**Background**

Robot integrators want a ready-made carrier for their own arms, sensors and load boxes, for factory floors and yards. We need a battery-powered four-wheel mobile robot chassis, commanded by hand radio or over CAN.

**Goals**

- Carry 100 kg.
- Drive forwards, sideways and diagonally, and turn on the spot. Changing from forwards to sideways takes 1 s at most, standing and laden.
- Reach 1.2 m/s on the level, climb 20 % ramps and cross 40 mm thresholds.
- Keep all four wheels gripping with a 20 mm bump under one of them.
- Run 6 h laden at an average draw of 160 W. The battery is exchanged without tools.
- Stop in category 1 at the emergency button, then stand on the ramp without power.

**Constraints**

- Turn within a 1 m circle. Width is at most 650 mm with the wheels at any angle, height 420 mm, mass 90 kg.
- Outdoor use, IP54, up to 55 °C.
- Customers' payload plates carry two rows of M5 nuts for 6 mm slots, 234 mm apart. They need 24 V at 5 A.
- Customers' chargers give 48 V at up to 10 A.
- Volume is 200 a year. Works cost is at most €9,000 and dedicated tooling €15,000 in all.
- We are a mid-sized machine builder with machining, sheet-metal, welding and assembly shops. Regular suppliers cover castings, forgings, mouldings, rubber, extrusions, printed parts, gears, springs, coatings, electronics and drive components.

**Design reasoning**

## What one wheel has to take

With the chassis at 81 kg, the laden vehicle weighs 181 kg: 181 × 9.81 / 4 = 444 N a wheel. At a friction of 0.7, cornering adds 311 N sideways at the floor.

A 20 % ramp needs 348 N, and rolling at 3 % another 52 N. On 200 mm tyres that is 400 / 4 × 0.1 = 10.0 N m a wheel.

On a 40 mm threshold, two wheels climb while two push. With the weight evenly shared, that takes about 22 N m at every wheel and a friction of 0.5; a 150 mm wheel would need 0.6. The trailing pair meets the edge 80 mm ahead of its axles and so carries about 240 / 400 of the weight. From a standstill it needs some 31 N m a wheel and a friction of about 0.65, and more when driving sideways, so a run-up has to help.

## Going sideways over a threshold

| Choice | Taken | Rejected, and why |
|---|---|---|
| Motion | Four steered, driven wheels | Roller (mecanum) wheels: sideways, the small rollers meet the 40 mm threshold. Fixed wheels with castors can't go sideways. |
| Wheel drive | Motor in the hub | Gearmotor inboard of the leg: it reaches some 170 mm from the steering axis. Turned 90° at full bump, it strikes the battery bay, whose foot is 137 mm away. |
| Ground contact | Double wishbones | Rigid frame: 20 mm under one wheel unloads another. Pivoting axle: its beam sweeps the room under the spine and cushions nothing. |
| Steering reducer | Flat strain wave, 80:1 | Two-stage planetary with motor: some 110 mm tall. Even at the 420 mm height limit only about 75 mm is free above the sleeve. |

Spinning needs 51.6° at each wheel (atan 480/380) and sideways travel 90°. I allow ±105°, which leaves 15° for corrections, and a pin stops the carrier at 108°.

## Steering without scrub

The steering axis passes through the middle of the tyre, so drive force doesn't turn the wheel. Turning it on the spot takes about 0.7 × 444 N × 12 mm = 3.7 N m, plus seal and bearing drag. The drive gives 17 N m, 45 N m at peak; the reducer is rated at 24 and 51 N m. At 180°/s the motor turns at 30 × 80 = 2,400 rpm, of 3,000 allowed. Its rotor and the wave generator count at most 0.165 kg × (0.026 m × 80)² = 0.71 kg m² at the steering axis, with wheel and leg under 0.75. At 38 N m, the peak less friction, speeding up takes 0.75 × 3.14 / 38 = 0.06 s.

The shaft runs in taper roller bearings 32006 and 32005, back to back. The side force makes 311 N × 0.25 m = 78 N m, or 2.8 kN a bearing over a 28 mm spread. Their static ratings exceed 30 kN.

The price of the centred axis is a one-sided leg. The top plate that carries it is weakest at the leg's face: 90 N m on 1,290 mm³ gives 70 MPa, in aluminium that yields near 275 MPa. The axle sees 56 N m where its flat begins, about 135 MPa, and a seal runs on it, so it is nickel-plated alloy steel.

## A motor inside a 200 mm tyre

The hub motor gives 12 N m continuously and 30 N m at peak, against 10.0 N m on the ramp and 22 to 31 N m on the threshold. Its two 6203 bearings stand 62 mm apart and see about 222 + 31 N m / 0.062 m = 720 N, against a static rating near 4.7 kN. There is no gearing to seal or wear.

## 40 mm of travel under a low deck

Equal, parallel arms keep the steering axis upright. They are only 36 mm apart, so the side force puts 311 × 281 / 36 = 2.4 kN into the lower wishbone. Shared by two 10 × 12 mm bushes, that is 10 MPa.

The damper lies across the frame, pushed by horns on the upper arms. Its 150 N/mm spring gives 150 × 0.3² = 13.5 N/mm at the wheel. Travel is 26 mm up and 14 mm down from the design height. Preloaded by 4.3 mm there, the spring holds the empty wheel about 6 mm below that height and the laden one about 10 mm above it. A 20 mm bump under one wheel shifts each spring by only 5 mm at the wheel.

The steering motor's lid is at 314 mm, and the cable clip on it reaches 320. At full bump the clip comes to about 346.5, under a deck at 349.

## Spine, battery bay and deck

Two folded side plates form a spine, and a tub across it holds the battery low. The rails sit over the plates' top flanges, 41 mm outboard of the webs. Half the payload bends a flange with 490 N × 41 mm = 20 N m, or 23 MPa over the rail's length in 3 mm sheet.

Six hours at 160 W is 960 Wh. A 48 V, 20 Ah pack of 11 kg would hold just that, with nothing left for age or cold. So the pack has 960 / 0.8 = 1,200 Wh, or 25 Ah, and weighs 11 × 25 / 20 = 13.75 kg. Its case is 184 × 340 × 130 mm. Cells of 26 × 65 mm and 3.6 Ah lie in it two abreast, eleven to a row and in five staggered rows: 110 places for 15 × 7 = 105 cells. It slides out through the right hatch.

Foam gaskets close the deck, hatches and end panels; at the deck and panels, spacers set the squeeze. A fan blows filtered air through the spine and over the servo drives.

## Pieces for 200 a year

| Pieces | Material | Process and what it asks |
|---|---|---|
| Side plates 3 mm; tub and spine floors 2 mm | S235 | Laser, fold, weld; clinch nuts for threads |
| Skirts and hatches 1.5 mm, grille 1 mm | DC01 | Laser, roll or fold; open flanges |
| Deck 4 mm, trays 2 mm | 5052 | Laser; trays folded |
| Sleeves, legs, top plates, mounts, arms | 6061 | Milled from block |
| Rims, covers, stator hubs | 6061 | Turned, then drilled or broached |
| Axles, steering shafts, clamp caps, cross rods | 42CrMo4 | Turned or milled |
| Rails | 6063 | Extruded, sawn |
| Rail caps, 800 a year | PA6-GF30 | Moulded, with 1° draft |
| Gaskets | Foam | Cut from sheet |

The tooling limit decides the skin. Press tools for skirts and hatches would use it up, so they have straight folds and simple rolled corners. One corner module serves all four places.

Mass decides the aluminium. Steel would add about 7 kg in the deck and 10 kg in the legs and sleeves, which takes 81 kg past 90.

Tyres, motor parts, reducers, bearings, dampers, battery, servo drives and converters are bought. The controller and light boards are made to our drawings.

## Cables through a turning leg

The wheel's cores leave through the hollow axle to a plug in the leg, so a wheel comes off alone. They cross a groove in the top plate and twist loosely up the hollow steering shaft. From there they pass over a standing flare and enter the bay through a split grommet.

## Building and servicing it

Weld and coat the frame, then fit the electronics. Build each corner on the bench, bolt its mount to the frame and pin the corner on. End panels, skirts, battery, hatches and deck follow. For a battery change, open two slide latches, unplug the pack, take out two thumb screws and lift the retainer away.

## Check against the brief

| Target | Verdict |
|---|---|
| 100 kg | Met in the static load cases above, with the payload centred; off-centre loads to be tested, fatigue and blows still to be worked out |
| All directions; 1 s to sideways | Met: ±105°; 90° in 0.5 + 0.06 = 0.56 s |
| 1.2 m/s | Met: 143 rpm × π × 0.2 m = 1.5 m/s |
| 20 % ramp | Met: 10.0 of 12 N m, or 10.0 × 190 / 181 = 10.5 with the chassis at the full 90 kg; long climbs at 55 °C to be tested |
| 40 mm threshold | Missed from a standstill: the trailing wheels need 31 N m and a friction of 0.65, and sideways more than that, but the motors have 30 N m. With the chassis at the full 90 kg they need 31 × 190 / 181 = 33 N m. To be tested with a run-up. Before release, the hub motor and its drive need a peak above that; the sum for sideways must show how far |
| 20 mm under one wheel | Met: 5 mm at each wheel, with at least 8 mm free |
| 6 h at 160 W | Met with a new pack, 1,200 / 160 = 7.5 h, and with one that age or cold has brought to 80 % of its capacity, 960 / 160 = 6.0 h. Missed with a pack both aged and cold: at 0.8 × 0.8 of its capacity it runs 4.8 h. How cold it gets, and so how much more it needs, is still open |
| Battery without tools | Met: two slide latches, a plug and two thumb screws |
| Category 1 stop | To be tested: 0.5 s braking and up to 0.8 s plus acceleration to cross the wheels, before power goes at 1.5 s |
| Standing without power | Missed if power fails while driving: the wheels then stay uncrossed, and there are no brakes yet. To be tested after a stop at the button: crossed wheels point at the middle and block rolling |
| 1 m circle | Met: 842 mm |
| 650 mm wide | Met: 580 mm, wheels sideways |
| 420 mm high | Met: 365 mm, 379 at full droop |
| 90 kg | Met as drawn: 81 kg. That leaves 9 for the brakes and for a still larger pack; whether they stay within that must still be checked |
| IP54, 55 °C | To be tested, after working out how hot the drives and battery get |
| Payload and charger | Met: slots 234 mm apart, 24 V 5 A, 10 A socket. Open: a full charge takes 15 × 3.65 = 55 V at the pack; customers must say whether their 48 V chargers reach it |
| €9,000; €15,000 tooling | Not costed, which must be done before release; folded skins, identical corners and bought drives serve it |

One weak spot I can't accept, and count as missed: there is no mechanical brake, so if a fuse blows while driving, only the shorted motor windings slow the vehicle, and on a ramp they can't hold it. Before release it must get brakes that close when power fails and hold it laden on the ramp; their room, mass, cost and draw on the battery are still open. The model doesn't have them yet.

Two more weak spots are open:

- Laden, I expect the dampers to bottom if a high step is hit faster than about 0.75 m/s. This is to be tested. The spring and bump stop must be sized for the blow, or the speed over steps limited.
- A payload that draws its full 120 W shortens the 6 h to 1,200 / 280 = 4.3 h even with a new pack, if it comes on top of the 160 W. That is to be asked of the buyer; if so, the pack needs 280 × 6 / 0.8 = 2,100 Wh, which takes the mass past 90 kg.

design.py (build123d, millimetres) builds the pieces and their assembly, and ends with product, the parts list, where each made piece names the folder of its shop programs. Its other words: bodies: what moves as one, the first standing still; joins: how the copies of a body hold; joints: a tree, each at 0 in the pose drawn; stops: copies that meet at the end of a range; loops: pins that close a linkage; couples: gears, screws, belts and cables; rolls: how it runs on the floor; springs: their two ends; cables: drawn only; order: each copy with the way it comes from, and how far; show: about six seconds of the product at work; along: threaded on before the wire is fixed; bends: pressed aside as the other moves; carries: the load of its use; yearly: how many are made in a year; spec: the ratings, loads, sizes and flows of such a product; drives: what moves each axis; tools: tool points with their payload. Part 1 of 4:

FILE: design.py
"""Four-wheel-steer mobile robot chassis, 100 kg payload: four hub motors, four steering units, double wishbones.

x points forward, y to the left, z up. A corner is laid out about its steering axis with y outboard,
and is the same module at all four places.
"""

import math
from functools import cache

from build123d import *


# ---- Vehicle
LENGTH, WIDTH, HEIGHT = 730, 500, 365
WHEELBASE, TRACK, TYRE_D = 480, 380, 200
PAYLOAD, MASS = 100, 81
STEER_RANGE, STEER_STOP, STEER_RATIO = 105, 108, 80  # laden, the carrier would meet the skirt at 111 degrees
DROOP, BUMP = -8, 15  # degrees of the arms: 14 mm down and 26 mm up at the wheel

# ---- Standard holes and fasteners, by thread size
PITCH = {3: 0.5, 4: 0.7, 5: 0.8, 6: 1, 8: 1.25}
CLEAR = {3: 3.4, 4: 4.5, 5: 5.5, 6: 6.6, 8: 8.4}
TAP_DRILL = {3: 2.5, 4: 3.3, 5: 4.2, 6: 5, 8: 6.8}
CAP_HEAD = {3: 5.5, 4: 7, 5: 8.5, 6: 10, 8: 13}
HEX_KEY = {3: 2.5, 4: 3, 5: 4, 6: 5, 8: 6}
COUNTERBORE = {4: 8, 6: 11, 8: 14}
CLINCH_HOLE, MOUNT_NUT_HOLE, STANDOFF_HOLE, STUD_HOLE = 5.4, 10.5, 4.2, 6
GROMMET_HOLE, BAY_GROMMET_HOLE = 20, 28  # the larger lets a drive's plug through
DOWEL_D, DOWEL_L, DOWEL_CLEAR, PIN_GRIP = 6, 16, 6.2, 0.02  # m6 pins go into holes reamed that much under size
LEAD_IN, DRAFT = 0.5, 1
EDGE_BREAK, LONG_EDGE = 0.3, 20  # on the cut edges that a hand meets, drawn from that length
SEAT_GRIP, JOURNAL_GRIP = 0.03, 0.02  # interference: P7 on outer rings, which stay tight in aluminium to 80 C, and m6 in the lower cone

# ---- Deck and rails
DECK_Z, DECK_T, CORNER_R = 349, 4, 55
DECK_TOP = DECK_Z + DECK_T
RECESS_DEEP, RECESS_Y = 16, 131  # the rear recess has flanks of 45 degrees
DECK_EDGE, DECK_SIDE_X, DECK_END_Y, DECK_SINK = 10, (164, 303), 168, 11.2
RAIL_Y, RAIL_L, RAIL_W, RAIL_H = 117, 593, 20, HEIGHT - DECK_TOP
RAIL_SLOT, RAIL_ROOM, RAIL_FLOOR, RAIL_LIP = 6.2, 12, 5.5, 1.8  # takes M5 nuts of the 20 series, slot 6
RAIL_SCREW_X, RAIL_SINK = (-275, -170, -55, 55, 170, 275), 2.5  # the heads lie under the slot's floor
CAP_L, CAP_W, CAP_H, CAP_SCREW = 30, 24, RAIL_H - 0.5, 6  # lower than the rail, which bears the payload
CAP_FLAT, CAP_NOSE_H = 13, 7.5
CAP_X, CAP_SINK_D, CAP_SINK = RAIL_L / 2 + 0.5, 8.4, 2.2
CAP_WALL, CAP_BOSS_D, CAP_PEG, CAP_PEG_D, CAP_PEG_L = 2.4, 10.4, 20, 3, 3

# ---- Foam seals: spacers take the screws' force and set the squeeze at a third
GASKET_T, SEAL_GAP, SEAL_W, SEAL_HOLE = 6, 4, 10, 7.7
FRAME_TOP = DECK_Z - SEAL_GAP

# ---- Skirts
SKIN_T, SKIRT_Z, SEAM_X = 1.5, 231, 149
SKIRT_H = DECK_Z - SKIRT_Z
RETURN_W, SKIRT_SCREW_Y, SKIRT_SCREW_Z = 42, 222, (282, 325)
RETURN_NOTCH = (35, 15)  # the wheel carrier swings through here when laden
FLANGE_W, FLANGE_T = 17, 5
LAMP_L, LAMP_H, LAMP_Z = 232, 17, 322
LAMP_STUD_Y, DIFFUSER, LAMP_GAP, LIGHT_BOARD = 124, (264, 28, 3), 10, (262, 24, 1.6)
GRILLE_L, GRILLE_FLAT, GRILLE_H, GRILLE_Z = 216, 158, 39, 272
GRILLE_HOLE, GRILLE_PITCH, GRILLE_ROW, GRILLE_ROWS = 4.5, 9.5, 7.5, 5
GRILLE_PLATE, GRILLE_STUDS = (232, 58, 1), (208, 40)
PORT_W, PORT_H, PORT_Z, PORT_GASKET_W, PORT_GASKET_T = 96, 76, 288, 10, 25  # rear window

# ---- Hatches
HATCH_W, HATCH_FOOT_W, HATCH_TOP, CREASE_Z = 296, 222, 348, 213
HATCH_DROP, HATCH_LEAN, HATCH_RIM = 83, 9, 12
HATCH_RELIEF = 1.5  # the rims part at the crease
HATCH_OPEN = 121  # its top edge then lies on the floor
GASKET_W, GASKET_DROP, LINTEL = 6, 84.5, (16, 14)
LATCH_X, LATCH_Z, LATCH_BEZEL = 126, 285, (28, 42, 1.5)
LATCH_CUT, LATCH_DEEP, LATCH_TRAVEL = (24, 38), 20, 6.5
LATCH_BOLT = (-10.2, 2.2 - LATCH_DEEP)  # its front and its back, from the hatch's outer face
LATCH_SEAL, LATCH_GAP = 0.75, 0.6  # the rubber under the bezel, free and squeezed
HINGE_X, HINGE_L, HINGE_LEAF, HINGE_T, HINGE_KNUCKLE, HINGE_PIN = 65, 64, 16, 1, 4.5, 2.5
HINGE_KNUCKLES, HINGE_SCREW_PITCH, HINGE_SCREW_IN = 5, 40, 10.5
SILL_D, SILL_L, SILL_Y = 4, 200, 229.3
KEEPER, KEEPER_Y, KEEPER_Z = (26, 18, 14), 242, 257.5

# ---- Welded frame
TUB_T, TUB_Z, TUB_X, TUB_FOOT_X, TUB_Y, TUB_FOOT_Y = 2, 127, 144, 103, 244.5, 230
TUB_KNEE = CREASE_Z + 4
PLATE_T, SPINE_Y, FRAME_END, BEARER_Y, WELD_GAP = 3, 76, 324, 130, 0.1
ARCH_X, ARCH_TOP = 97, 270  # the battery's way through the side plates
AIR_WINDOW, AIR_WINDOW_X, AIR_WINDOW_Z = (72, 36), 96, 313  # the cooling air's way into and out of each side bay
BRACKET, BRACKET_WALL, DAMPER_WINDOW = 45, 2, 43  # square tube
DAMPER_ROOM = BRACKET - 2 * BRACKET_WALL
END_WINDOW, PANEL, PANEL_SCREWS = (110, 84), (142, 100, 2), (128, 70)
PLATE_GROMMET_X, TUB_GROMMET_Y, GROMMET_Z = (-30, 0, 30), 196, 324
HINGE_Z = TUB_Z - HINGE_T + HINGE_KNUCKLE / 2
HINGE_Y = WIDTH / 2 - (CREASE_Z - HINGE_Z) * math.tan(math.radians(HATCH_LEAN)) - (SKIN_T + HINGE_KNUCKLE / 2) / math.cos(math.radians(HATCH_LEAN))

# ---- Battery and electrics
BATTERY = (184, 340, 130)
RUNNER, RUNNER_X, RUNNER_SCREW_Y, RUNNER_SINK = (20, 452, 5), 70, 150, 9
RUNNER_RAMP = (12, 3)  # run and rise; the tip lies lower than the sill
GUIDE_H, GUIDE_PLAY, GUIDE_FLARE = 30, 1.5, (26, 5)
RETAINER_W, RETAINER_FOOT, RETAINER_H, RETAINER_SCREW, RETAINER_SLOT = 90, 32, 45, (25, 20), 8
TRAY_T, TRAY_Z, TRAY_RIM, TRAY_PLAY = 2, 273, 16, 2  # the trays lie on ledges, that far from the walls
LEDGE, LEDGE_SCREW_IN, LEDGE_PITCH, MID_LEDGE_X = (21, 15), 14, 30, 130
DRIVE_TRAY_Y, DRIVE_TRAY_W = 149, 112
DRIVE, DRIVE_X, DRIVE_SCREWS, DRIVE_PORT = (116, 96, 28), 60, (104, 76), (30, 14)
BAFFLE_X, BAFFLE_T, BAFFLE_SQUEEZE, BAFFLE_NOTCH, LANE = 49, 8, 1, (4, 12), 16  # LANE: the pitch of the leads that cross it
FOOT_T = 3  # mounting feet of the bought units
BUS_AT, BUS, BUS_PITCH = (0, 6), (72, 32, 22), 84
FUSE_AT, FUSE, FUSE_PITCH = (-14, -46), (56, 22, 22), 68
PRECHARGE_AT, PRECHARGE, PRECHARGE_PITCH = (-20, 48), (44, 24, 18), 56
RELAY_AT, RELAY, RELAY_PITCH = (-94, -51), (48, 26, 30), 60
DIODE_AT, DIODE, DIODE_PITCH = (-96, 50), (44, 24, 20), 56
CONTACTOR_AT, CONTACTOR_D, CONTACTOR_H, CONTACTOR_PITCH = (-100, 0), 40, 44, 52
CONVERTER_X, CONVERTER, CONVERTER_PITCH = 180, (74, 56, 30), 86
RECEIVER_X, RECEIVER, AERIAL_Y = -306, (26, 46, 14), 44  # the aerial hangs under the spine
CONTROLLER_X, CONTROLLER, CONTROLLER_SCREWS, STANDOFF_H = 98, (80, 110, 1.6), (70, 100), 8
FAN_SIZE, FAN_T, FAN_BORE, FAN_PITCH = 80, 25, 76.4, 71.5  # 80 mm fan
FILTER, FILTER_FOOT, OUTLET_X = (82, 8), 3, 250
LAMP_LEAD_AT, LAMP_LEAD_HOLE = (47.5, 30), 8  # in the fan panel
PLUGS = {"drives": (-33, 40), "stop": (-33, 24), "precharge": (-33, 8), "radio": (-33, -8), "coil": (-33, -24), "host": (-33, -40),
         "lamp": (33, 36), "fan": (33, 20), "supply": (33, -4)}  # on the controller board
LAMP_PLUG_X = 114  # on the back of the light board
STOP_AT, POWER_AT, CHARGE_AT, HOST_AT = (-24, 12), (-24, -24), (29, 18), (29, -20)
CHARGE_SOCKET, HOST_SOCKET = (20, 13, 8.5, 2), (16, 11.5, 7.5, 4)  # thread, length before and behind the flange, contacts
STOP_HEAD_D, STOP_RISE, STOP_TRAVEL = 40, 35, 5  # the head stands 16 out of the rear recess
STOP_HOLE, POWER_HOLE, CHARGE_HOLE, HOST_HOLE, AERIAL_HOLE = 22.3, 19.2, 20.2, 16.2, 6.5

# ---- Suspension
ARM_RUN, ARM_RISE, ARM_W, ARM_T = 100, 6, 20, 14
PIVOT_Z = (245, 281)  # on the sleeve
HORN = (23, 30)  # the cross rod's place on the upper arm
WISHBONE_H, WISHBONE_WEB = 18, (16, 43)  # the web's edges, from the inner pivot
WISHBONE_ROOTS = (5.5, 30)  # the radii in the mount's fork and in the sleeve's, whose long arms take the wheel's blows
PIVOT_D, BUSH_D, BUSH_L = 10, 12, 12  # shoulder screws in flanged bushes
SHOULDER_L, SHOULDER_SUNK = 25, 8  # on the sleeve, let into a bore that takes the bending
PIN_L, PIN_SHIM, PIN_WASHER = 140, 1.5, 1.6  # right through the mount, shimmed to 0.3 of end play
LUG_X, LUG_W = 54, 28
ROD_D, ROD_L, ROD_THREAD = 14, 2 * LUG_X + 2.2, 15
EYE_W, SPACER_D, SPACER_BORE = 20, 18, 14.5
SPACER_L = (ROD_L - EYE_W) / 2 - 0.3
MOUNT_DEEP, MOUNT_BELOW, MOUNT_ABOVE, MOUNT_NOTCH, MOUNT_LEAD = 22, 26, 43, (44, 17), 1
MOUNT_BOLT_X, MOUNT_BOLT_UP, MOUNT_BOLT_SUNK, MOUNT_DOWEL_X, MOUNT_DOWEL_DEEP = 38, 33, 8, 22, 11
MOUNT_Z = sum(PIVOT_Z) / 2 + ARM_RISE
DAMPER_D, DAMPER_L, DAMPER_Z = 19, 100, PIVOT_Z[1] + ARM_RISE + HORN[1]
DAMPER_Y = TRACK / 2 - ARM_RUN + HORN[0] - DAMPER_L
SPRING_D, SPRING_WIRE, SPRING_COILS, SPRING_FITTED, SPRING_FREE = 33, 6.5, 6.5, 72, 76.3  # ground ends, 150 N/mm: laden, 16 mm of bump are left; 650 MPa at full bump
SPRING_SEAT, SPRING_SEAT_D, SPRING_SEAT_T = (DAMPER_L - SPRING_FITTED) / 2, SPRING_D, 3
SPRING_PILOT_D, SPRING_PILOT_L = 19.5, 4  # centres the end coils, so that the spring clears its bracket at full bump
BUMPER_L, BUMPER_SQUEEZE, EYE_SPIGOT = 12, 3, 10

# ---- Steering unit; heights in the sleeve count from its underside
SLEEVE_Z, SLEEVE_D, SLEEVE_H = 224, 102, 66
SEAL, TAPER, TOP_TAPER = (60, 75, 8), (30, 55, 17), (25, 47, 15)  # bore, outside, width: lip seal, 32006 and 32005 back to back
TAPER_TOP, WEB_T, WEB_D, FLANGE_ROOM = 26, 3, 44, (63, 1.5)
SLEEVE_FLOOR, SLEEVE_ROOM_W, READER_Z = 41, 62, 44  # the room round the reducer is narrow between the pivots
SCREW_CIRCLE, SCREW_START = 90, 22.5
STOP_PIN_R, STOP_PIN_D, STOP_PIN_L, STOP_PIN_DEEP = 44, 8, 30, 14
GUARD_T, GUARD_BORE = 2, 62
REDUCER_D, REDUCER_PILOT, REDUCER_FLANGE, REDUCER_HUB = 80, 3, (100, 5), (-15, -3)
WAVE_D, WAVE_Z, SCALE_RING, SCALE_Z = 50.5, (-2.4, 3.3), (48, 54, 4), -22  # heights from the sleeve's top
ROTOR_STUB, ROTOR_FLATS, ROTOR_BORE, ROTOR_PLAY = 20, 17, 13, 0.04
MOTOR_D, MOTOR_H, MOTOR_PILOT, MOTOR_EAR = 76, 19, (72, 1.5), 4
MOTOR_Z = SLEEVE_Z + SLEEVE_H + REDUCER_FLANGE[1]
READER_R, READER_PITCH, READER_HOLE = 31, 24, 4
SHAFT_Z, SHAFT_FLANGE_T, SHAFT_COLLAR_D, SHAFT_END_D, SHAFT_L, SHAFT_BORE = 214.5, 18, 37, 22, 72.5, 11.8
LINER_D, LINER_BORE, LINER_L, LINER_FLARE, LINER_SEAT = 11.8, 8.2, 37, 9, (12, 14)  # LINER_SEAT: reamed in the shaft
LINER_HEAD, LINER_FLANGE, LINER_GROOVE = (31, 4), (35, 1), (9.6, 3, 5)  # the groove takes an O-ring 9.5 x 1.5
SHAFT_SCREW_CIRCLE, SHAFT_FLARE, LOCKNUT_H, LOCKNUT_PITCH = 48, 6.5, 6, 1.5
SHAFT_KEY, SHAFT_KEYWAY = (6, 12), (3.5, 2.8)  # two keys DIN 6885 B: 39 MPa at the rated torque, 103 at the peak
SHAFT_COLLAR = SLEEVE_Z + TAPER_TOP - TAPER[2] - SHAFT_Z
SHAFT_NUT = SLEEVE_Z + TAPER_TOP + WEB_T + TOP_TAPER[2] - SHAFT_Z

# ---- Wheel carrier
LEG_W, LEG_T, LEG_FACE, LEG_FOOT = 56, 32, 56, 16  # LEG_FACE: from the steering axis to the side that faces the wheel
LEG_COVER_T, LEG_SCREW_Z, LEG_SCREW_IN = 2, 21, 7
LEG_COVER_PLAY = 0.3  # at each side of the leg, for the coats and the bends
TOP_Z, TOP_T, TOP_HUB_D, TOP_EAR_R = 204, 12, 70, 50
LEG_H = TOP_Z - TYRE_D / 2
LEG_MID = -LEG_FACE - LEG_T / 2
LEG_SCREWS, LEG_DOWEL_X, LEG_DOWEL_DEEP, CLAMP_X, CLAMP_GAP = (40, 18), 11, 9, 19, 1
CLAMP_Y = 5  # toward the wheel: the screws press where the seat is closed, ahead of the cable's channel
CHANNEL_W, CHANNEL_DEEP, GROOVE_W, GROOVE_DEEP = 11, 20, 8, 9.3  # the wheel cable's way
CABLE_UP, CABLE_ACROSS, CORE_BEND = 80, 210.5, 12
WHEEL_PLUG, WHEEL_PLUG_Z = (14, 25), 55  # each half; they meet that far above the axle, in a pocket of the leg
CLIP, CLIP_R = (12, 16, 6.4), 28  # holds the cores on the steering motor's lid
STEERING_CABLE_D, STEERING_CABLE_UP = 5, -6.5  # in the bay's grommet
# The wheel's loose cores, three phases of 1.5 mm2 and nine signal wires in a braid: diameter, place in the bundle, in the clip and in the grommet
CORES = ((2.4, (-2.2, -0.9), -4.4, (-4.5, 6.5)), (2.4, (0, -2.2), -2, (0, 6.5)), (2.4, (2.2, -0.9), 4.4, (4.5, 6.5)), (4, (0, 1.5), 1.2, (0, 0.5)))

# ---- Hub motor; z runs outboard from the middle of the tyre
TYRE_W, TREAD_W, TREAD_CROWN, TREAD_DEEP, TREAD_RIB, TREAD_BLOCKS = 62, 48, 5, 3, 11, 44
RIM_D, RIM_BORE, RIM_W = 129, 113, 52
COVER_D, COVER_T, COVER_CONE, COVER_H, BOSS_D, BOSS_H = 132, 4, (111, 92), 14, 42, 20
COVER_SCREW_CIRCLE, WHEEL_CLOCK, CONE_BLEND, BOSS_BLEND = 121, 48, 6, 1.5
SPIGOT_H, SPIGOT_BORE, RING_GROOVE = 5, 106, (110.7, 2)  # for an O-ring 110 x 1.5
COVER_FLOOR, COVER_ROOM = -1, ((48, 100, 4), (48, 86, 10.5))  # bore, outside and height of the hollows
WHEEL_BEARING, WHEEL_SEAL, BEARING_Z = (17, 40, 12), (17, 30, 7), 25  # 6203 C3 and lip seal
MAGNET, MAGNET_EDGE, MAGNET_Z = (6, 3), 0.2, 15
STATOR_D, STATOR_BORE, STATOR_L, STATOR_SLOTS, AIR_GAP = 103, 62, 36, 27, 0.5
HUB_SEAT_D, HUB_STEP, HUB_LIP, HUB_ROOM, HUB_KEY, HUB_KEYWAY = 20, -2, (66, 2), 54, (6, 14), (3.5, 2.8)
HUB_KEY_Z, HUB_GRIP = 10, 0.04
END_WINDING, HALL_SLOTS, TERMINAL_R = 5, (17, 20, 23), 21  # every third slot: 120 electrical degrees with 30 magnets
CLIP_Z, CLIP_T, CLIP_GROOVE = STATOR_L / 2 + HUB_LIP[1], 1.2, (19, 1.3)  # DIN 471
AXLE_D, AXLE_COLLAR_D, AXLE_BORE, AXLE_FLAT, AXLE_Z = 17, 24, 8, 7, (-82, 37)
AXLE_SLOT_W, AXLE_SLOTS, END_PLAY = 7.5, ((-86, -66), (-23.5, -3.5)), 0.2

UP, DOWN = (Align.CENTER, Align.CENTER, Align.MIN), (Align.CENTER, Align.CENTER, Align.MAX)
BOTH = (1, -1)


# ---- Hole patterns

def grid(width, height, x=0, y=0):
    return [(x + a * width / 2, y + b * height / 2) for a in BOTH for b in BOTH]


def ring(diameter, count, start=0):
    turns = [math.radians(start + 360 * k / count) for k in range(count)]
    return [(diameter / 2 * math.cos(t), diameter / 2 * math.sin(t)) for t in turns]


def pair(at, dx, dy=0):
    return [(at[0] + s * dx / 2, at[1] + s * dy / 2) for s in BOTH]


def end_screws(recess):
    """The deck's screws over one skirt."""
    end = LENGTH / 2 - DECK_EDGE
    return [(x, s * (WIDTH / 2 - DECK_EDGE)) for x in DECK_SIDE_X for s in BOTH] + [(end, s * DECK_END_Y) for s in BOTH] + [(end - recess, 0)]


DECK_SCREWS = end_screws(0) + [(-x, -y) for x, y in end_screws(RECESS_DEEP)]
CAP_SCREW_X = CAP_X + CAP_SCREW
RAIL_SCREWS = [(x, s * RAIL_Y) for s in BOTH for x in RAIL_SCREW_X]
CAP_SCREWS, CAP_PEGS = grid(2 * CAP_SCREW_X, 2 * RAIL_Y), grid(2 * (CAP_X + CAP_PEG), 2 * RAIL_Y)
HINGE_HOLES = pair((0, -HINGE_SCREW_IN), HINGE_SCREW_PITCH)
HINGE_SCREWS = [p for at in grid(2 * HINGE_X, 2 * (HINGE_Y - HINGE_SCREW_IN)) for p in pair(at, HINGE_SCREW_PITCH)]
OUTLET_SCREWS = grid(FAN_PITCH, FAN_PITCH, x=OUTLET_X)
RUNNER_SCREWS = grid(2 * RUNNER_X, 2 * RUNNER_SCREW_Y)
RETAINER_SCREWS = [(a * RETAINER_SCREW[0], s * (BATTERY[1] / 2 + RETAINER_SCREW[1])) for s in BOTH for a in BOTH]
DRIVE_HOLES = [p for s in BOTH for p in grid(*DRIVE_SCREWS, x=s * DRIVE_X)]
UNIT_SCREWS = [*pair(BUS_AT, BUS_PITCH), *pair(FUSE_AT, FUSE_PITCH), *pair(PRECHARGE_AT, PRECHARGE_PITCH), *pair(CONTACTOR_AT, 0, CONTACTOR_PITCH),
               *pair(RELAY_AT, RELAY_PITCH), *pair(DIODE_AT, DIODE_PITCH)]
DRIVE_TRAY_SCREWS = grid(2 * (TUB_X - TUB_T - LEDGE_SCREW_IN), LEDGE_PITCH, y=LEDGE_PITCH / 2)  # both lie outboard of the side plate's flange
MID_TRAY_SCREWS = grid(2 * (MID_LEDGE_X + LEDGE_SCREW_IN), 2 * LEDGE_PITCH)
MOUNT_BOLTS, MOUNT_DOWELS = grid(2 * MOUNT_BOLT_X, MOUNT_BOLT_UP, y=MOUNT_BOLT_UP / 2), pair((0, 0), 2 * MOUNT_DOWEL_X)
STANDOFFS = grid(*CONTROLLER_SCREWS, x=CONTROLLER_X)
GUARD_SCREWS, REDUCER_SCREWS, MOTOR_SCREWS = ring(SCREW_CIRCLE, 8, SCREW_START), ring(SCREW_CIRCLE, 4, SCREW_START), ring(SCREW_CIRCLE, 4, 45)
READER_SCREWS = pair((0, -READER_R), READER_PITCH)
SHAFT_SCREWS, COVER_SCREWS = ring(SHAFT_SCREW_CIRCLE, 6), ring(COVER_SCREW_CIRCLE, 6)
LEG_DOWELS = [(LEG_DOWEL_X, 0), (-LEG_DOWEL_X, 0)]
THREAD_DEEP = {"guard": 9.5, "reducer": 12.5, "reader": 7, "pivot": 15, "leg": 16, "clamp": 14, "cover": 10, "rim": 9.5}


# ---- Modelling helpers

def section(*outline):
    """A half section of (diameter, z) points, to be revolved about z."""
    return Face(Wire.make_polygon([(d / 2, 0, z) for d, z in outline]))


def tube(bore, outside, z0, z1):
    return section((bore, z0), (outside, z0), (outside, z1), (bore, z1))


def rims(builder, *wanted):
    """The round edges with these (diameter, z)."""
    circles = builder.edges().filter_by(GeomType.CIRCLE)
    return [e for e in circles if any(abs(2 * e.radius - d) < 0.01 and abs(e.arc_center.Z - z) < 0.01 and abs(e.normal().Z) > 0.99 for d, z in wanted)]


def corners(builder, *points):
    return [builder.vertices().sort_by_distance((*p, 0))[0] for p in points]


def drill_depth(size, deep):
    return deep + 2.5 * PITCH[size]


def point_of(d):
    """The height of a 118 degree drill's point."""
    return d / 2 / math.tan(math.radians(59))


def tapped(size, deep):
    """A blind tapped hole, down from z = 0."""
    core, floor = TAP_DRILL[size], -drill_depth(size, deep)
    return Solid.revolve(section((0, 0), (size, 0), (size, -deep), (core, -deep), (core, floor), (0, floor - point_of(core))), 360, Axis.Z)


def reamed(d, deep):
    """A blind dowel hole with its lead-in, down from z = 0."""
    core, floor = round(d - 0.2, 1), -deep - 1
    return Solid.revolve(section((0, 0), (d + 2 * LEAD_IN, 0), (d, -LEAD_IN), (d, -deep), (core, -deep), (core, floor), (0, floor - point_of(core))), 360, Axis.Z)


def facing(point, way):
    """A place whose z points that way."""
    return Plane(point, z_dir=way).location


def to_left(line):
    """For each point of a line in the plane, the step to the line that runs 1 mm to its left; and the same for each stretch."""
    lefts = [Vector(a[1] - b[1], b[0] - a[0]).normalized() for a, b in zip(line, line[1:])]
    return [lefts[0], *((a + b) / (1 + a.dot(b)) for a, b in zip(lefts, lefts[1:])), lefts[-1]], lefts


def folded(line, thickness, radius, skip=0):
    """The section of a bent sheet whose metal lies to the left of the line, from skip away; radius: inside, one or one a bend."""
    points, (mitres, lefts) = [Vector(p) for p in line], to_left(line)
    near, far = ([p + m * offset for p, m in zip(points, mitres)] for offset in (skip, skip + thickness))
    radii = radius if isinstance(radius, list) else [radius] * (len(line) - 2)
    with BuildSketch() as sheet:
        Polygon(*near, *far[::-1], align=None)
        for k, r in enumerate(radii, 1):
            inner, outer = (far, near) if lefts[k - 1].cross(lefts[k]).Z > 0 else (near, far)
            fillet(sheet.vertices().sort_by_distance(inner[k])[0], r)
            fillet(sheet.vertices().sort_by_distance(outer[k])[0], r + thickness)
    return sheet.sketch


def deburred(blank, covered_z=math.inf):
    """A sheet with the long edges of its outline and windows broken on both faces; round holes stay square for clinch nuts, as do edges at the covered height."""
    normals = {}
    with BuildPart() as sheet:
        add(blank)
        for face in sheet.faces():
            for edge in face.edges():
                if not edge.is_closed and edge.length > LONG_EDGE and abs((edge @ 0.5).Z - covered_z) > EDGE_BREAK:
                    normals.setdefault(edge, []).append(face.normal_at(edge @ 0.5))
        chamfer([edge for edge, (a, b) in normals.items() if a.get_angle(b) > 60], EDGE_BREAK)
    return sheet.part


def end_outline(start, recess):
    """One end of the body in plan, anticlockwise from x = start on the right side."""
    x, y = LENGTH / 2, WIDTH / 2
    dip = [(x, -RECESS_Y), (x - recess, recess - RECESS_Y), (x - recess, RECESS_Y - recess), (x, RECESS_Y)] if recess else []
    return [(start, -y), (x, -y), *dip, (x, y), (start, y)]


# ---- Deck and rails

@cache
def make_deck():
    with BuildPart() as deck:
        with BuildSketch() as plan:
            Polygon(*end_outline(0, 0)[1:-1], *[(-x, -y) for x, y in end_outline(0, RECESS_DEEP)[1:-1]], align=None)
            fillet(corners(plan, *grid(LENGTH, WIDTH)), CORNER_R)
            fillet([v for v in plan.vertices() if abs(v.Y) < RECESS_Y + 1], 2 * SKIN_T)
        extrude(amount=DECK_T)
        with Locations(*[(x, y, DECK_T) for x, y in DECK_SCREWS]):
            CounterSinkHole(CLEAR[5] / 2, DECK_SINK / 2, counter_sink_angle=90)
        with Locations(*RAIL_SCREWS, *CAP_SCREWS):
            Hole(CLEAR[4] / 2)
        with Locations(*CAP_PEGS):
            Hole(CLEAR[3] / 2)
    return deck.part


@cache
def make_deck_gasket():
    """Runs round the spine and both side bays; its holes keep the spacers."""
    end, wall = FRAME_END - TUB_T / 2, TUB_X - TUB_T / 2
    inner, outer, side = SPINE_Y + 6, BEARER_Y - 4, TUB_Y - 2.5
    with BuildPart() as gasket:
        with BuildSketch():
            Rectangle(2 * end + SEAL_W, 2 * outer)
            Rectangle(2 * wall + SEAL_W, 2 * side)
            Rectangle(2 * end - SEAL_W, 2 * inner, mode=Mode.SUBTRACT)
            with Locations(*pair((0, 0), 0, outer + side - SEAL_W)):
                Rectangle(2 * wall - SEAL_W, side - SEAL_W - outer, mode=Mode.SUBTRACT)
            with Locations(*RAIL_SCREWS, *CAP_SCREWS):
                Circle(SEAL_HOLE / 2, mode=Mode.SUBTRACT)
        extrude(amount=GASKET_T)
    return gasket.part


@cache
def rail_section():
    with BuildSketch() as profile:
        with Locations((0, RAIL_H / 2)):
            RectangleRounded(RAIL_W, RAIL_H, 1)
        with Locations((0, RAIL_FLOOR)):
            RectangleRounded(RAIL_ROOM, RAIL_H - RAIL_FLOOR - RAIL_LIP, 0.5, align=(Align.CENTER, Align.MIN), mode=Mode.SUBTRACT)
            Rectangle(RAIL_SLOT, RAIL_H, align=(Align.CENTER, Align.MIN), mode=Mode.SUBTRACT)
    return profile.sketch


@cache
def make_rail():
    with BuildPart() as rail:
        extrude(Plane.YZ * rail_section(), RAIL_L / 2, both=True)
        with Locations(*[(x, 0, RAIL_H) for x in RAIL_SCREW_X]):
            CounterBoreHole(CLEAR[4] / 2, COUNTERBORE[4] / 2, RAIL_H - RAIL_FLOOR + RAIL_SINK)
    return rail.part


def cap_side(inset):
    """The cap's side view, that far under its top."""
    with BuildSketch(Plane.XZ) as side:
        Polygon((0, 0), (CAP_L, 0), (CAP_L, CAP_NOSE_H - inset), (CAP_FLAT, CAP_H - inset), (0, CAP_H - inset), align=None)
    return side.sketch


@cache
def cap_hollow():
    with BuildPart() as hollow:
        with BuildSketch() as plan:
            with Locations((CAP_L / 2, 0)):
                Rectangle(CAP_L - 2 * CAP_WALL, CAP_W - 2 * CAP_WALL)
            with Locations((CAP_SCREW, 0)):
                Circle(CAP_BOSS_D / 2, mode=Mode.SUBTRACT)
            fillet([v for v in plan.vertices() if abs(v.Y) > 1], 0.8)
        extrude(amount=CAP_H, taper=DRAFT)
        extrude(cap_side(CAP_WALL), CAP_W, both=True, mode=Mode.INTERSECT)
        fillet(top_edges(hollow), 0.6)
    return hollow.part


def top_edges(builder):
    """The rim of the faces that look up."""
    edges = [edge for face in builder.faces() if face.normal_at().Z > 0.9 for edge in face.edges()]
    return [edge for edge in edges if sum(edge.is_same(other) for other in edges) == 1]


@cache
def make_rail_cap():
    """Cored from below; its peg keeps it from turning on the deck."""
    with BuildPart() as cap:
        with BuildSketch() as plan:
            Rectangle(CAP_L, CAP_W, align=(Align.MIN, Align.CENTER))
            fillet(plan.vertices(), 2)
        extrude(amount=CAP_H, taper=DRAFT)
        extrude(cap_side(0), CAP_W, both=True, mode=Mode.INTERSECT)
        chamfer(top_edges(cap), 0.8)
        add(cap_hollow(), mode=Mode.SUBTRACT)
        slope, floor = 2 * math.tan(math.radians(DRAFT)), CAP_H - CAP_SINK
        with Locations((CAP_PEG, 0, -CAP_PEG_L)):
            Cone(CAP_PEG_D / 2 - slope * CAP_PEG_L / 4, CAP_PEG_D / 2 + slope * CAP_NOSE_H / 4, CAP_PEG_L + CAP_NOSE_H + 1, align=UP)
        screw_hole = section((0, 0), (CLEAR[4], 0), (CLEAR[4] + slope * floor, floor), (CAP_SINK_D - slope * CAP_SINK, floor), (CAP_SINK_D, CAP_H), (0, CAP_H))
        with Locations((CAP_SCREW, 0)):
            add(Solid.revolve(screw_hole, 360, Axis.Z), mode=Mode.SUBTRACT)
    return cap.part


# ---- Skirts: z = 0 at the lower edge, the closed end toward +x

def skirt(recess):
    side = WIDTH / 2 - RETURN_W
    line = [(SEAM_X, -side), *end_outline(SEAM_X, recess), (SEAM_X, side)]
    radii = [SKIN_T, CORNER_R - SKIN_T, *[SKIN_T] * (len(line) - 6), CORNER_R - SKIN_T, SKIN_T]
    with BuildPart() as wall:
        extrude(folded(line, SKIN_T, radii), SKIRT_H)
        with BuildSketch(Plane.YZ.offset(SEAM_X)):
            with Locations(*[(s * SKIRT_SCREW_Y, z - SKIRT_Z) for s in BOTH for z in SKIRT_SCREW_Z]):
                Circle(CLINCH_HOLE / 2)
            with Locations(*pair((0, 0), 2 * side)):
                Rectangle(2 * RETURN_NOTCH[0], 2 * RETURN_NOTCH[1])
        extrude(amount=SKIN_T, mode=Mode.SUBTRACT)
    return wall.part


@cache
def front_skirt_blank():
    with BuildPart() as front:
        add(skirt(0))
        with BuildSketch(Plane.YZ.offset(LENGTH / 2)):
            with Locations((0, LAMP_Z - SKIRT_Z)):
                RectangleRounded(LAMP_L, LAMP_H, 1)
            with Locations((0, GRILLE_Z - SKIRT_Z)):
                tip, flat, half = GRILLE_L / 2, GRILLE_FLAT / 2, GRILLE_H / 2
                Polygon((tip, 0), (flat, half), (-flat, half), (-tip, 0), (-flat, -half), (flat, -half), align=None)
        extrude(amount=-SKIN_T, mode=Mode.SUBTRACT)
    return front.part


@cache
def make_front_skirt():
    return deburred(front_skirt_blank())


@cache
def rear_skirt_blank():
    with BuildPart() as rear:
        add(skirt(RECESS_DEEP))
        with BuildSketch(Plane.YZ.offset(LENGTH / 2 - RECESS_DEEP)):
            with Locations((0, PORT_Z - SKIRT_Z)):
                RectangleRounded(PORT_W, PORT_H, 6)  # round the rear controls
        extrude(amount=-SKIN_T, mode=Mode.SUBTRACT)
    return rear.part


@cache
def make_rear_skirt():
    return deburred(rear_skirt_blank())


def skirt_flange(recess):
    """Welded inside the skirt's top edge; the deck is screwed to it."""
    line = end_outline(SEAM_X + 3 * SKIN_T, recess)
    corner = CORNER_R - SKIN_T - WELD_GAP - FLANGE_W
    with BuildPart() as flange:
        extrude(folded(line, FLANGE_W, [corner, *[2 * SKIN_T] * (len(line) - 4), corner], SKIN_T + WELD_GAP), FLANGE_T)
        with Locations(*end_screws(recess)):
            Hole(5 / 2)  # M5
    return flange.part


@cache
def make_front_flange():
    return skirt_flange(0)


@cache
def make_rear_flange():
    return skirt_flange(RECESS_DEEP)


@cache
def grille_blank():
    rows = range(-(GRILLE_ROWS // 2), GRILLE_ROWS // 2 + 1)
    spots = [((k + row % 2 / 2) * GRILLE_PITCH, row * GRILLE_ROW) for row in rows for k in range(-12, 13)]
    taper = (GRILLE_L - GRILLE_FLAT) / GRILLE_H
    with BuildPart() as grille:
        with BuildSketch():
            RectangleRounded(*GRILLE_PLATE[:2], 3)
            with Locations(*[(x, y) for x, y in spots if abs(x) + taper * abs(y) < GRILLE_L / 2 - GRILLE_HOLE]):
                Circle(GRILLE_HOLE / 2, mode=Mode.SUBTRACT)
            with Locations(*grid(*GRILLE_STUDS)):
                Circle(STUD_HOLE / 2, mode=Mode.SUBTRACT)
        extrude(amount=GRILLE_PLATE[2])
    return grille.part


@cache
def make_grille():
    with BuildPart() as grille:
        add(deburred(grille_blank()))
        chamfer(rims(grille, (GRILLE_HOLE, 0)), EDGE_BREAK)  # the perforations, on the outer face
    return grille.part


@cache
def make_diffuser():
    with BuildPart() as diffuser:
        with BuildSketch():
            RectangleRounded(*DIFFUSER[:2], 3)
            with Locations(*pair((0, 0), 2 * LAMP_STUD_Y)):
                Circle(STUD_HOLE / 2, mode=Mode.SUBTRACT)
        extrude(amount=DIFFUSER[2])
    return diffuser.part


def bare_board(size, holes, d):
    with BuildPart() as board:
        with BuildSketch():
            RectangleRounded(*size[:2], 2)
            with Locations(*holes):
                Circle(d / 2, mode=Mode.SUBTRACT)
        extrude(amount=size[2])
    return board.part


@cache
def make_light_board():
    return bare_board(LIGHT_BOARD, pair((0, 0), 2 * LAMP_STUD_Y), 4.3)


@cache
def make_controller_board():
    return bare_board(CONTROLLER, grid(*CONTROLLER_SCREWS), 3.2)


@cache
def make_port_gasket():
    with BuildPart() as gasket:
        with BuildSketch():
            RectangleRounded(PORT_W + 2 * PORT_GASKET_W, PORT_H + 2 * PORT_GASKET_W, 6 + PORT_GASKET_W)
            RectangleRounded(PORT_W, PORT_H, 6, mode=Mode.SUBTRACT)
        extrude(amount=PORT_GASKET_T)
    return gasket.part


# ---- Hatches: the origin is the middle of the crease on the outer face, y points outward

HATCH_UPPER = Plane((0, 0, 0), x_dir=(-1, 0, 0), z_dir=(0, 1, 0))
HATCH_LOWER = HATCH_UPPER.rotated((-HATCH_LEAN, 0, 0))
HATCH_SLANT = math.atan2((HATCH_W - HATCH_FOOT_W) / 2, HATCH_DROP)


def hatch_line(drop):
    lean = math.radians(HATCH_LEAN)
    return [(-drop * math.sin(lean), -drop * math.cos(lean)), (0, 0), (0, HATCH_TOP - CREASE_Z)]


def hatch_edge(inset, down):
    """Half the width of the lower panel, that far inside its slanted edge and that far below the crease."""
    return HATCH_W / 2 - inset / math.cos(HATCH_SLANT) - down * math.tan(HATCH_SLANT)


@cache
def hatch_blank():
    bend, top = 2 * SKIN_T, HATCH_TOP - CREASE_Z
    rim = folded([(0, -HATCH_RIM), (0, 0), (-bend - 1, 0)], SKIN_T, SKIN_T)
    slant = Vector(-math.sin(HATCH_SLANT), -math.cos(HATCH_SLANT))
    with BuildPart() as hatch:
        extrude(Plane.YZ * folded(hatch_line(HATCH_DROP), SKIN_T, SKIN_T), HATCH_W / 2 - bend, dir=(-1, 0, 0))
        with BuildSketch(HATCH_LOWER):
            Polygon((hatch_edge(bend, 1), -1), (hatch_edge(bend, 90), -90), (HATCH_W, -90), (HATCH_W, -1), align=None)
        extrude(amount=bend, both=True, mode=Mode.SUBTRACT)
        upright = HATCH_UPPER * Plane((HATCH_W / 2, top, 0), x_dir=(1, 0, 0), z_dir=(0, -1, 0)).location
        extrude(upright * rim, top - HATCH_RELIEF)
        slanted = HATCH_LOWER * Plane(Vector(HATCH_W / 2, 0) + slant * 2 * HATCH_RELIEF, x_dir=(-slant.Y, slant.X, 0), z_dir=slant).location
        extrude(slanted * rim, HATCH_DROP / math.cos(HATCH_SLANT) - 2 * HATCH_RELIEF - 2)
        with BuildSketch(HATCH_UPPER):
            with Locations((LATCH_X, LATCH_Z - CREASE_Z)):
                Rectangle(*LATCH_CUT)
        extrude(amount=-SKIN_T, mode=Mode.SUBTRACT)
        mirror(about=Plane.YZ)
    return hatch.part


@cache
def make_hatch():
    return deburred(hatch_blank())


@cache
def make_hatch_gasket():
    """A foam frame inside the hatch; the bay's walls, the lintel and the sill press into it."""
    sill, top, edge = GASKET_DROP - GASKET_W, HATCH_TOP - CREASE_Z, 2 * SKIN_T + 0.2
    outer, inner = hatch_edge(edge, 0), hatch_edge(edge + GASKET_W, 0)
    with BuildPart() as gasket:
        extrude(Plane.YZ * folded(hatch_line(GASKET_DROP), GASKET_T, GASKET_T, SKIN_T), outer, dir=(-1, 0, 0))
        with BuildSketch(HATCH_UPPER):
            Polygon((-1, -2), (inner, -2), (inner, top - 2 * GASKET_W), (-1, top - 2 * GASKET_W), align=None)
        extrude(amount=-20, mode=Mode.SUBTRACT)
        with BuildSketch(HATCH_LOWER):
            Polygon((outer, -4), *[(hatch_edge(edge, down), -down) for down in (8, 90)], (HATCH_W, -90), (HATCH_W, -4), align=None)
            Polygon((-1, 2), (-1, -sill), *[(hatch_edge(edge + GASKET_W, down), -down) for down in (sill, 8)], (inner, -4), (inner, 2), align=None)
        extrude(amount=-20, mode=Mode.SUBTRACT)
        mirror(about=Plane.YZ)
    return gasket.part


# ---- Welded frame: heights count from the floor

TUB_LINE = [(-TUB_X, FRAME_TOP), (-TUB_X, TUB_KNEE), (-TUB_FOOT_X, TUB_Z), (TUB_FOOT_X, TUB_Z), (TUB_X, TUB_KNEE), (TUB_X, FRAME_TOP)]
SPINE_IN = SPINE_Y - PLATE_T - WELD_GAP


@cache
def bay_tub_blank():
    with BuildPart() as tub:
        extrude(Plane.XZ * folded(TUB_LINE, TUB_T, TUB_T), TUB_Y, both=True)
        with BuildSketch(Plane.YZ) as side:
            edge = [(TUB_FOOT_Y, TUB_Z), (TUB_FOOT_Y, TUB_Z + 2 * TUB_T), (TUB_FOOT_Y + 2.5, TUB_Z + 5.5 * TUB_T), (TUB_Y, CREASE_Z + 1), (TUB_Y, FRAME_TOP)]
            Polygon(*edge, *[(-y, z) for y, z in reversed(edge)], align=None)
            with Locations((0, FRAME_TOP)):  # the side plates drop into this notch
                Rectangle(2 * (SPINE_Y + WELD_GAP), 2 * (FRAME_TOP - SKIRT_Z), mode=Mode.SUBTRACT)
                Rectangle(2 * BEARER_Y + 1, 2 * (PLATE_T + WELD_GAP), mode=Mode.SUBTRACT)
            fillet(corners(side, *pair((0, FRAME_TOP - PLATE_T), 2 * SPINE_Y)), PLATE_T + 1)
            with Locations(*pair((0, GROMMET_Z), 2 * TUB_GROMMET_Y)):
                Circle(BAY_GROMMET_HOLE / 2, mode=Mode.SUBTRACT)
            with Locations(*[(s * SKIRT_SCREW_Y, z) for s in BOTH for z in SKIRT_SCREW_Z]):
                Circle(CLEAR[4] / 2, mode=Mode.SUBTRACT)
        extrude(amount=TUB_X, both=True, mode=Mode.INTERSECT)
        with Locations(*HINGE_SCREWS, *RUNNER_SCREWS, *RETAINER_SCREWS):
            Cylinder(CLINCH_HOLE / 2, CREASE_Z, align=UP, mode=Mode.SUBTRACT)
    return tub.part


@cache
def make_bay_tub():
    return deburred(bay_tub_blank(), covered_z=TUB_Z + TUB_T)  # the sills cover the floor's upper edges


def mount_holes(points):
    """A mount's holes in the left side plate, at both ends."""
    return [(s * WHEELBASE / 2 + x, MOUNT_Z + z) for s in BOTH for x, z in points]


@cache
def make_side_plate():
    """Its top flange bears the deck under a rail."""
    under = FRAME_TOP - PLATE_T
    with BuildPart() as plate:
        extrude(Plane.YZ * folded([(SPINE_Y, TUB_Z), (SPINE_Y, under), (BEARER_Y, under)], PLATE_T, PLATE_T), FRAME_END, both=True)
        with BuildSketch(Plane.XZ) as side:
            Polygon(*TUB_LINE, align=None)
            fillet(corners(side, *TUB_LINE[1:-1]), 3 * TUB_T)
            offset(amount=-TUB_T - WELD_GAP)
            with Locations((0, SKIRT_Z)):
                Rectangle(2 * FRAME_END, SKIRT_H, align=(Align.CENTER, Align.MIN))
            RectangleRounded(2 * ARCH_X, 2 * ARCH_TOP, 2, mode=Mode.SUBTRACT)
            with Locations(*pair((0, AIR_WINDOW_Z), 2 * AIR_WINDOW_X)):
                RectangleRounded(*AIR_WINDOW, 8, mode=Mode.SUBTRACT)
            for spots, d in ((mount_holes(MOUNT_BOLTS), MOUNT_NUT_HOLE), (mount_holes(MOUNT_DOWELS), DOWEL_CLEAR),
                             ([(x, GROMMET_Z) for x in PLATE_GROMMET_X], GROMMET_HOLE), (pair((0, DAMPER_Z), WHEELBASE), DAMPER_WINDOW)):
                with Locations(*spots):
                    Circle(d / 2, mode=Mode.SUBTRACT)
        extrude(amount=-BEARER_Y, mode=Mode.INTERSECT)
        with Locations(*[(x, RAIL_Y) for x in (*RAIL_SCREW_X, CAP_SCREW_X, -CAP_SCREW_X)]):
            Cylinder(CLINCH_HOLE / 2, DECK_Z, align=UP, mode=Mode.SUBTRACT)
    return plate.part


@cache
def make_spine_floor():
    """Closes the spine below and at its end."""
    with BuildPart() as floor:
        extrude(Plane.XZ * folded([(TUB_X - TUB_T, SKIRT_Z), (FRAME_END, SKIRT_Z), (FRAME_END, FRAME_TOP)], TUB_T, TUB_T), SPINE_IN, both=True)
        with BuildSketch(Plane.YZ.offset(FRAME_END)):
            with Locations((0, PORT_Z)):
                RectangleRounded(*END_WINDOW, 4)
                with Locations(*grid(*PANEL_SCREWS)):
                    Circle(CLINCH_HOLE / 2)
        extrude(amount=-TUB_T, mode=Mode.SUBTRACT)
        with Locations(*pair((CONVERTER_X, 0), 0, CONVERTER_PITCH)):
            Cylinder(CLINCH_HOLE / 2, DECK_Z, align=UP, mode=Mode.SUBTRACT)
    return floor.part


@cache
def make_vented_spine_floor():
    """The rear one, where the cooling air leaves."""
    with BuildPart() as floor:
        add(make_spine_floor())
        for spots, d in (([(OUTLET_X, 0)], FAN_BORE), (OUTLET_SCREWS, CLINCH_HOLE), ([(-RECEIVER_X, -AERIAL_Y)], AERIAL_HOLE)):
            with Locations(*spots):
                Cylinder(d / 2, DECK_Z, align=UP, mode=Mode.SUBTRACT)
    return floor.part


@cache
def make_damper_bracket():
    """A tube welded between the side plates: it carries both dampers of one axle and keeps their windows apart from the electrics."""
    with BuildPart() as bracket:
        with BuildSketch(Plane.XZ):
            RectangleRounded(BRACKET, BRACKET, 2 * BRACKET_WALL)
            RectangleRounded(DAMPER_ROOM, DAMPER_ROOM, BRACKET_WALL, mode=Mode.SUBTRACT)
        extrude(amount=SPINE_IN, both=True)
        with Locations(*pair((0, 0), 0, 2 * DAMPER_Y)):
            Cylinder(CLEAR[8] / 2, BRACKET, rotation=(0, 90, 0), mode=Mode.SUBTRACT)
    return bracket.part


@cache
def make_lintel():
    """Spans the bay's mouth and seats the deck's and the hatch's gaskets."""
    with BuildPart() as lintel:
        extrude(Plane.YZ * folded([(LINTEL[0], 0), (0, 0), (0, -LINTEL[1])], TUB_T, TUB_T), TUB_X - TUB_T - WELD_GAP, both=True)
    return lintel.part


@cache
def make_sill():
    """Seats the foot of the hatch's gasket, and the battery slides in over it."""
    with BuildPart() as sill:
        Cylinder(SILL_D / 2, SILL_L, rotation=(0, 90, 0))
    return sill.part


@cache
def make_tray_ledge():
    """An angle welded to a wall of the bay or across the spine."""
    with BuildPart() as ledge:
        extrude(Plane.XZ * folded([(LEDGE[0], 0), (0, 0), (0, -LEDGE[1])], TUB_T, TUB_T), SPINE_IN, both=True)
        with Locations((LEDGE_SCREW_IN, 0)):
            with GridLocations(0, LEDGE_PITCH, 1, 3):
                Hole(CLINCH_HOLE / 2)
    return ledge.part


@cache
def make_latch_keeper():
    """An angle on the bay's wall; the latch's bolt drops behind its longer leg."""
    with BuildPart() as keeper:
        extrude(folded([(0, KEEPER[1]), (0, 0), (KEEPER[0], 0)], TUB_T, TUB_T), KEEPER[2] / 2, both=True)
    return keeper.part


def panel(holes):
    with BuildPart() as plate:
        with BuildSketch():
            RectangleRounded(*PANEL[:2], 4)
            for spots, d in [(grid(*PANEL_SCREWS), CLEAR[4]), *holes]:
                with Locations(*spots):
                    Circle(d / 2, mode=Mode.SUBTRACT)
        extrude(amount=PANEL[2])
    return plate.part


@cache
def make_panel_gasket():
    with BuildPart() as gasket:
        with BuildSketch():
            Rectangle(*PANEL[:2])
            Rectangle(*END_WINDOW, mode=Mode.SUBTRACT)
            with Locations(*grid(*PANEL_SCREWS)):
                Circle(SEAL_HOLE / 2, mode=Mode.SUBTRACT)
        extrude(amount=GASKET_T)
    return gasket.part


@cache
def make_fan_panel():
    return panel([([(0, 0)], FAN_BORE), (grid(FAN_PITCH, FAN_PITCH), CLEAR[4]), ([LAMP_LEAD_AT], LAMP_LEAD_HOLE)])


@cache
def make_service_panel():
    return panel([([STOP_AT], STOP_HOLE), ([POWER_AT], POWER_HOLE), ([CHARGE_AT], CHARGE_HOLE), ([HOST_AT], HOST_HOLE)])


# ---- Trays and battery guides

MID_TRAY_W = 2 * (SPINE_Y - PLATE_T - TRAY_PLAY)


def tray(length, width, screws, holes):
    """A channel along x; its screw holes are a size larger, for the weldment's scatter."""
    half = width / 2
    with BuildPart() as channel:
        extrude(Plane.YZ * folded([(-half, TRAY_RIM), (-half, 0), (half, 0), (half, TRAY_RIM)], TRAY_T, TRAY_T), length / 2, both=True)
        for spots, d in [(screws, CLEAR[5]), *holes]:
            with Locations(*spots):
                Hole(d / 2)
    return channel.part


@cache
def make_drive_tray():
    return tray(2 * (TUB_X - TUB_T - TRAY_PLAY), DRIVE_TRAY_W, DRIVE_TRAY_SCREWS, [(DRIVE_HOLES, CLINCH_HOLE)])


@cache
def make_controller_tray():
    return tray(2 * (MID_LEDGE_X + LEDGE[0]), MID_TRAY_W, MID_TRAY_SCREWS, [(UNIT_SCREWS, CLINCH_HOLE), (STANDOFFS, STANDOFF_HOLE)])


@cache
def make_air_baffle():
    """Stands on the controller's tray and shuts the spine, so that the fan's air goes round through the side bays and over the drives."""
    high, rim = DECK_Z - TRAY_Z - TRAY_T + BAFFLE_SQUEEZE, TRAY_RIM - TRAY_T
    with BuildPart() as baffle:
        with BuildSketch():
            Rectangle(MID_TRAY_W - 2 * TRAY_T, high, align=(Align.CENTER, Align.MIN))
            with Locations((0, rim)):
                Rectangle(2 * (SPINE_Y - PLATE_T) + BAFFLE_SQUEEZE, high - rim, align=(Align.CENTER, Align.MIN))
            with Locations((0, high)):
                with GridLocations(LANE, 0, 8, 1):
                    Rectangle(*BAFFLE_NOTCH, align=(Align.CENTER, Align.MAX), mode=Mode.SUBTRACT)
        extrude(amount=BAFFLE_T)
    return baffle.part

@cache
def make_battery_runner():
    with BuildPart() as runner:
        Box(*RUNNER, align=UP)
        with BuildSketch(Plane.YZ):
            for s in BOTH:
                end, top = s * RUNNER[1] / 2, RUNNER[2]
                Polygon((end, top - RUNNER_RAMP[1]), (end, top), (end - s * RUNNER_RAMP[0], top), align=None)
        extrude(amount=RUNNER[0], both=True, mode=Mode.SUBTRACT)
        with Locations(*[(0, s * RUNNER_SCREW_Y, RUNNER[2]) for s in BOTH]):
            CounterSinkHole(CLEAR[4] / 2, RUNNER_SINK / 2 + 0.5, counter_sink_angle=90)  # the head lies 0.5 under the battery
    return runner.part


@cache
def make_battery_guide():
    """Welded on the bay's floor from mouth to mouth; it leads the battery through both arches."""
    end, (run, flare) = RUNNER[1] / 2, GUIDE_FLARE
    with BuildPart() as guide:
        extrude(folded([(flare, end), (0, end - run), (0, run - end), (flare, -end)], TUB_T, TUB_T), GUIDE_H, dir=(0, 0, 1))
    return guide.part


@cache
def make_battery_retainer():
    with BuildPart() as retainer:
        extrude(Plane.YZ * folded([(0, RETAINER_H), (0, 0), (RETAINER_FOOT, 0)], TUB_T, TUB_T), RETAINER_W / 2, both=True)
        with BuildSketch():  # slots, so that it is set against the battery
            with Locations(*pair((0, RETAINER_SCREW[1]), 2 * RETAINER_SCREW[0])):
                SlotOverall(RETAINER_SLOT, CLEAR[4], rotation=90)
        extrude(amount=TUB_T, mode=Mode.SUBTRACT)
    return retainer.part


# ---- Suspension

MOUNT_PINS = [(MOUNT_Z - ARM_RISE - z, TRACK / 2 - ARM_RUN - SPINE_Y) for z in PIVOT_Z]


def on_mount(points):
    return [(x, -up) for x, up in points]


@cache
def make_suspension_mount():
    """Seats on the side plate with z = 0 and is screwed on from outside; y runs down, and the spring lies in the notch."""
    with BuildPart() as mount:
        with BuildSketch() as face:
            with Locations((0, -MOUNT_ABOVE)):
                Rectangle(2 * LUG_X, MOUNT_ABOVE + MOUNT_BELOW, align=(Align.CENTER, Align.MIN))
                RectangleRounded(MOUNT_NOTCH[0], 2 * MOUNT_NOTCH[1], 8, mode=Mode.SUBTRACT)
            fillet([v for v in face.vertices() if abs(v.Y) > MOUNT_ABOVE - 1 or abs(v.X) > LUG_X - 1], 2)
        extrude(amount=MOUNT_DEEP)
        chamfer(top_edges(mount), MOUNT_LEAD)  # the arms slide on over it
        with Locations(*[(x, y, MOUNT_DEEP) for x, y in on_mount(MOUNT_BOLTS)]):
            CounterBoreHole(CLEAR[8] / 2, COUNTERBORE[8] / 2, MOUNT_BOLT_SUNK)
        with Locations(*[facing((x, y, 0), (0, 0, -1)) for x, y in on_mount(MOUNT_DOWELS)]):
            add(reamed(DOWEL_D - PIN_GRIP, MOUNT_DOWEL_DEEP), mode=Mode.SUBTRACT)
        with Locations(*[facing((s * LUG_X, *at), (s, 0, 0)) for s in BOTH for at in MOUNT_PINS]):
            CounterSinkHole(PIVOT_D / 2, PIVOT_D / 2 + LEAD_IN, counter_sink_angle=90)
    return mount.part


ARM_END = (ARM_RUN, -ARM_RISE)
ARM_L, ARM_TILT = math.hypot(*ARM_END), math.degrees(math.atan2(ARM_RISE, ARM_RUN))


def bar(a, b):
    a, b = Vector(a), Vector(b)
    return SlotCenterPoint((a + b) / 2, b, ARM_W)


@cache
def make_lower_wishbone():
    """One piece, so that its web carries the twist of driving and braking; x lies along the inner pivot."""
    near, far = WISHBONE_WEB
    with BuildPart() as wishbone:
        with BuildSketch() as plan:
            with Locations(*pair((0, ARM_L / 2), ROD_L + ARM_T)):
                RectangleRounded(ARM_T, ARM_L + WISHBONE_H, 1)
            with Locations((0, (near + far) / 2)):
                Rectangle(ROD_L + ARM_T, far - near)
            for edge, root in zip(WISHBONE_WEB, WISHBONE_ROOTS):
                fillet(corners(plan, *pair((0, edge), ROD_L)), root)
        extrude(amount=WISHBONE_H / 2, both=True)
        with Locations((0, 0, 0), (0, ARM_L, 0)):
            Cylinder(BUSH_D / 2, ROD_L + 2 * ARM_T, rotation=(0, 90, 0), mode=Mode.SUBTRACT)
    return wishbone.part


@cache
def make_upper_arm():
    """The horn pushes the damper inboard as the wheel rises."""
    foot = (ARM_RUN / 2, -ARM_RISE / 2)
    with BuildPart() as arm:
        with BuildSketch() as side:
            Polygon((0, 0), foot, HORN, align=None)
            for a, b in (((0, 0), ARM_END), ((0, 0), HORN), (HORN, foot)):
                bar(a, b)
            fillet(corners(side, (foot[0] + 5, foot[1] + ARM_W / 2)), 12)
        extrude(amount=ARM_T)
        with Locations((0, 0), ARM_END):
            Hole(BUSH_D / 2)
        with Locations(HORN):
            Hole(CLEAR[8] / 2)
        chamfer(rims(arm, (BUSH_D, 0), (BUSH_D, ARM_T)), LEAD_IN)
    return arm.part


@cache
def make_cross_rod():
    with BuildPart() as rod:
        Cylinder(ROD_D / 2, ROD_L)
        chamfer(rod.edges().filter_by(GeomType.CIRCLE), LEAD_IN)
        with Locations(*[facing((0, 0, s * ROD_L / 2), (0, 0, s)) for s in BOTH]):
            add(tapped(8, ROD_THREAD), mode=Mode.SUBTRACT)
    return rod.part


@cache
def make_rod_spacer():
    with BuildPart() as spacer:
        revolve(tube(SPACER_BORE, SPACER_D, 0, SPACER_L), Axis.Z)
    return spacer.part


@cache
def make_spring():
    with BuildPart() as spring:
        revolve(tube(SPRING_D - 2 * SPRING_WIRE, SPRING_D, 0, SPRING_FITTED), Axis.Z)
    return spring.part


# ---- Steering unit

TAPER_SEAT, TOP_SEAT, SEAT_MOUTH = TAPER[1] - SEAT_GRIP, TOP_TAPER[1] - SEAT_GRIP, SEAL[2] + FLANGE_ROOM[1]
SLEEVE_BORES = [(SEAL[1], 0, SEAL[2]), (FLANGE_ROOM[0], SEAL[2], SEAT_MOUTH), (TAPER_SEAT, SEAT_MOUTH, TAPER_TOP), (WEB_D, TAPER_TOP, TAPER_TOP + WEB_T),
                (TOP_SEAT, TAPER_TOP + WEB_T, SLEEVE_FLOOR), (REDUCER_D, SLEEVE_H - REDUCER_PILOT, SLEEVE_H)]
PIVOT_TAPPED = SHOULDER_SUNK + THREAD_DEEP["pivot"]
PIVOT_DRILLED = PIVOT_TAPPED + 2


def pivot_hole():
    """The shoulder's bore, its thread and a flat floor, down from z = 0."""
    outline = [(PIVOT_D + 2 * LEAD_IN, 0), (PIVOT_D, -LEAD_IN), (PIVOT_D, -SHOULDER_SUNK), (8, -SHOULDER_SUNK), (8, -PIVOT_TAPPED), (TAP_DRILL[8], -PIVOT_TAPPED), (TAP_DRILL[8], -PIVOT_DRILLED)]
    return Solid.revolve(section((0, 0), *outline, (0, -PIVOT_DRILLED)), 360, Axis.Z)


@cache
def sleeve_room():
    with BuildSketch(Plane.XY.offset(SLEEVE_FLOOR)) as room:
        SlotOverall(REDUCER_D - 1, SLEEVE_ROOM_W, rotation=90)
    return room.sketch
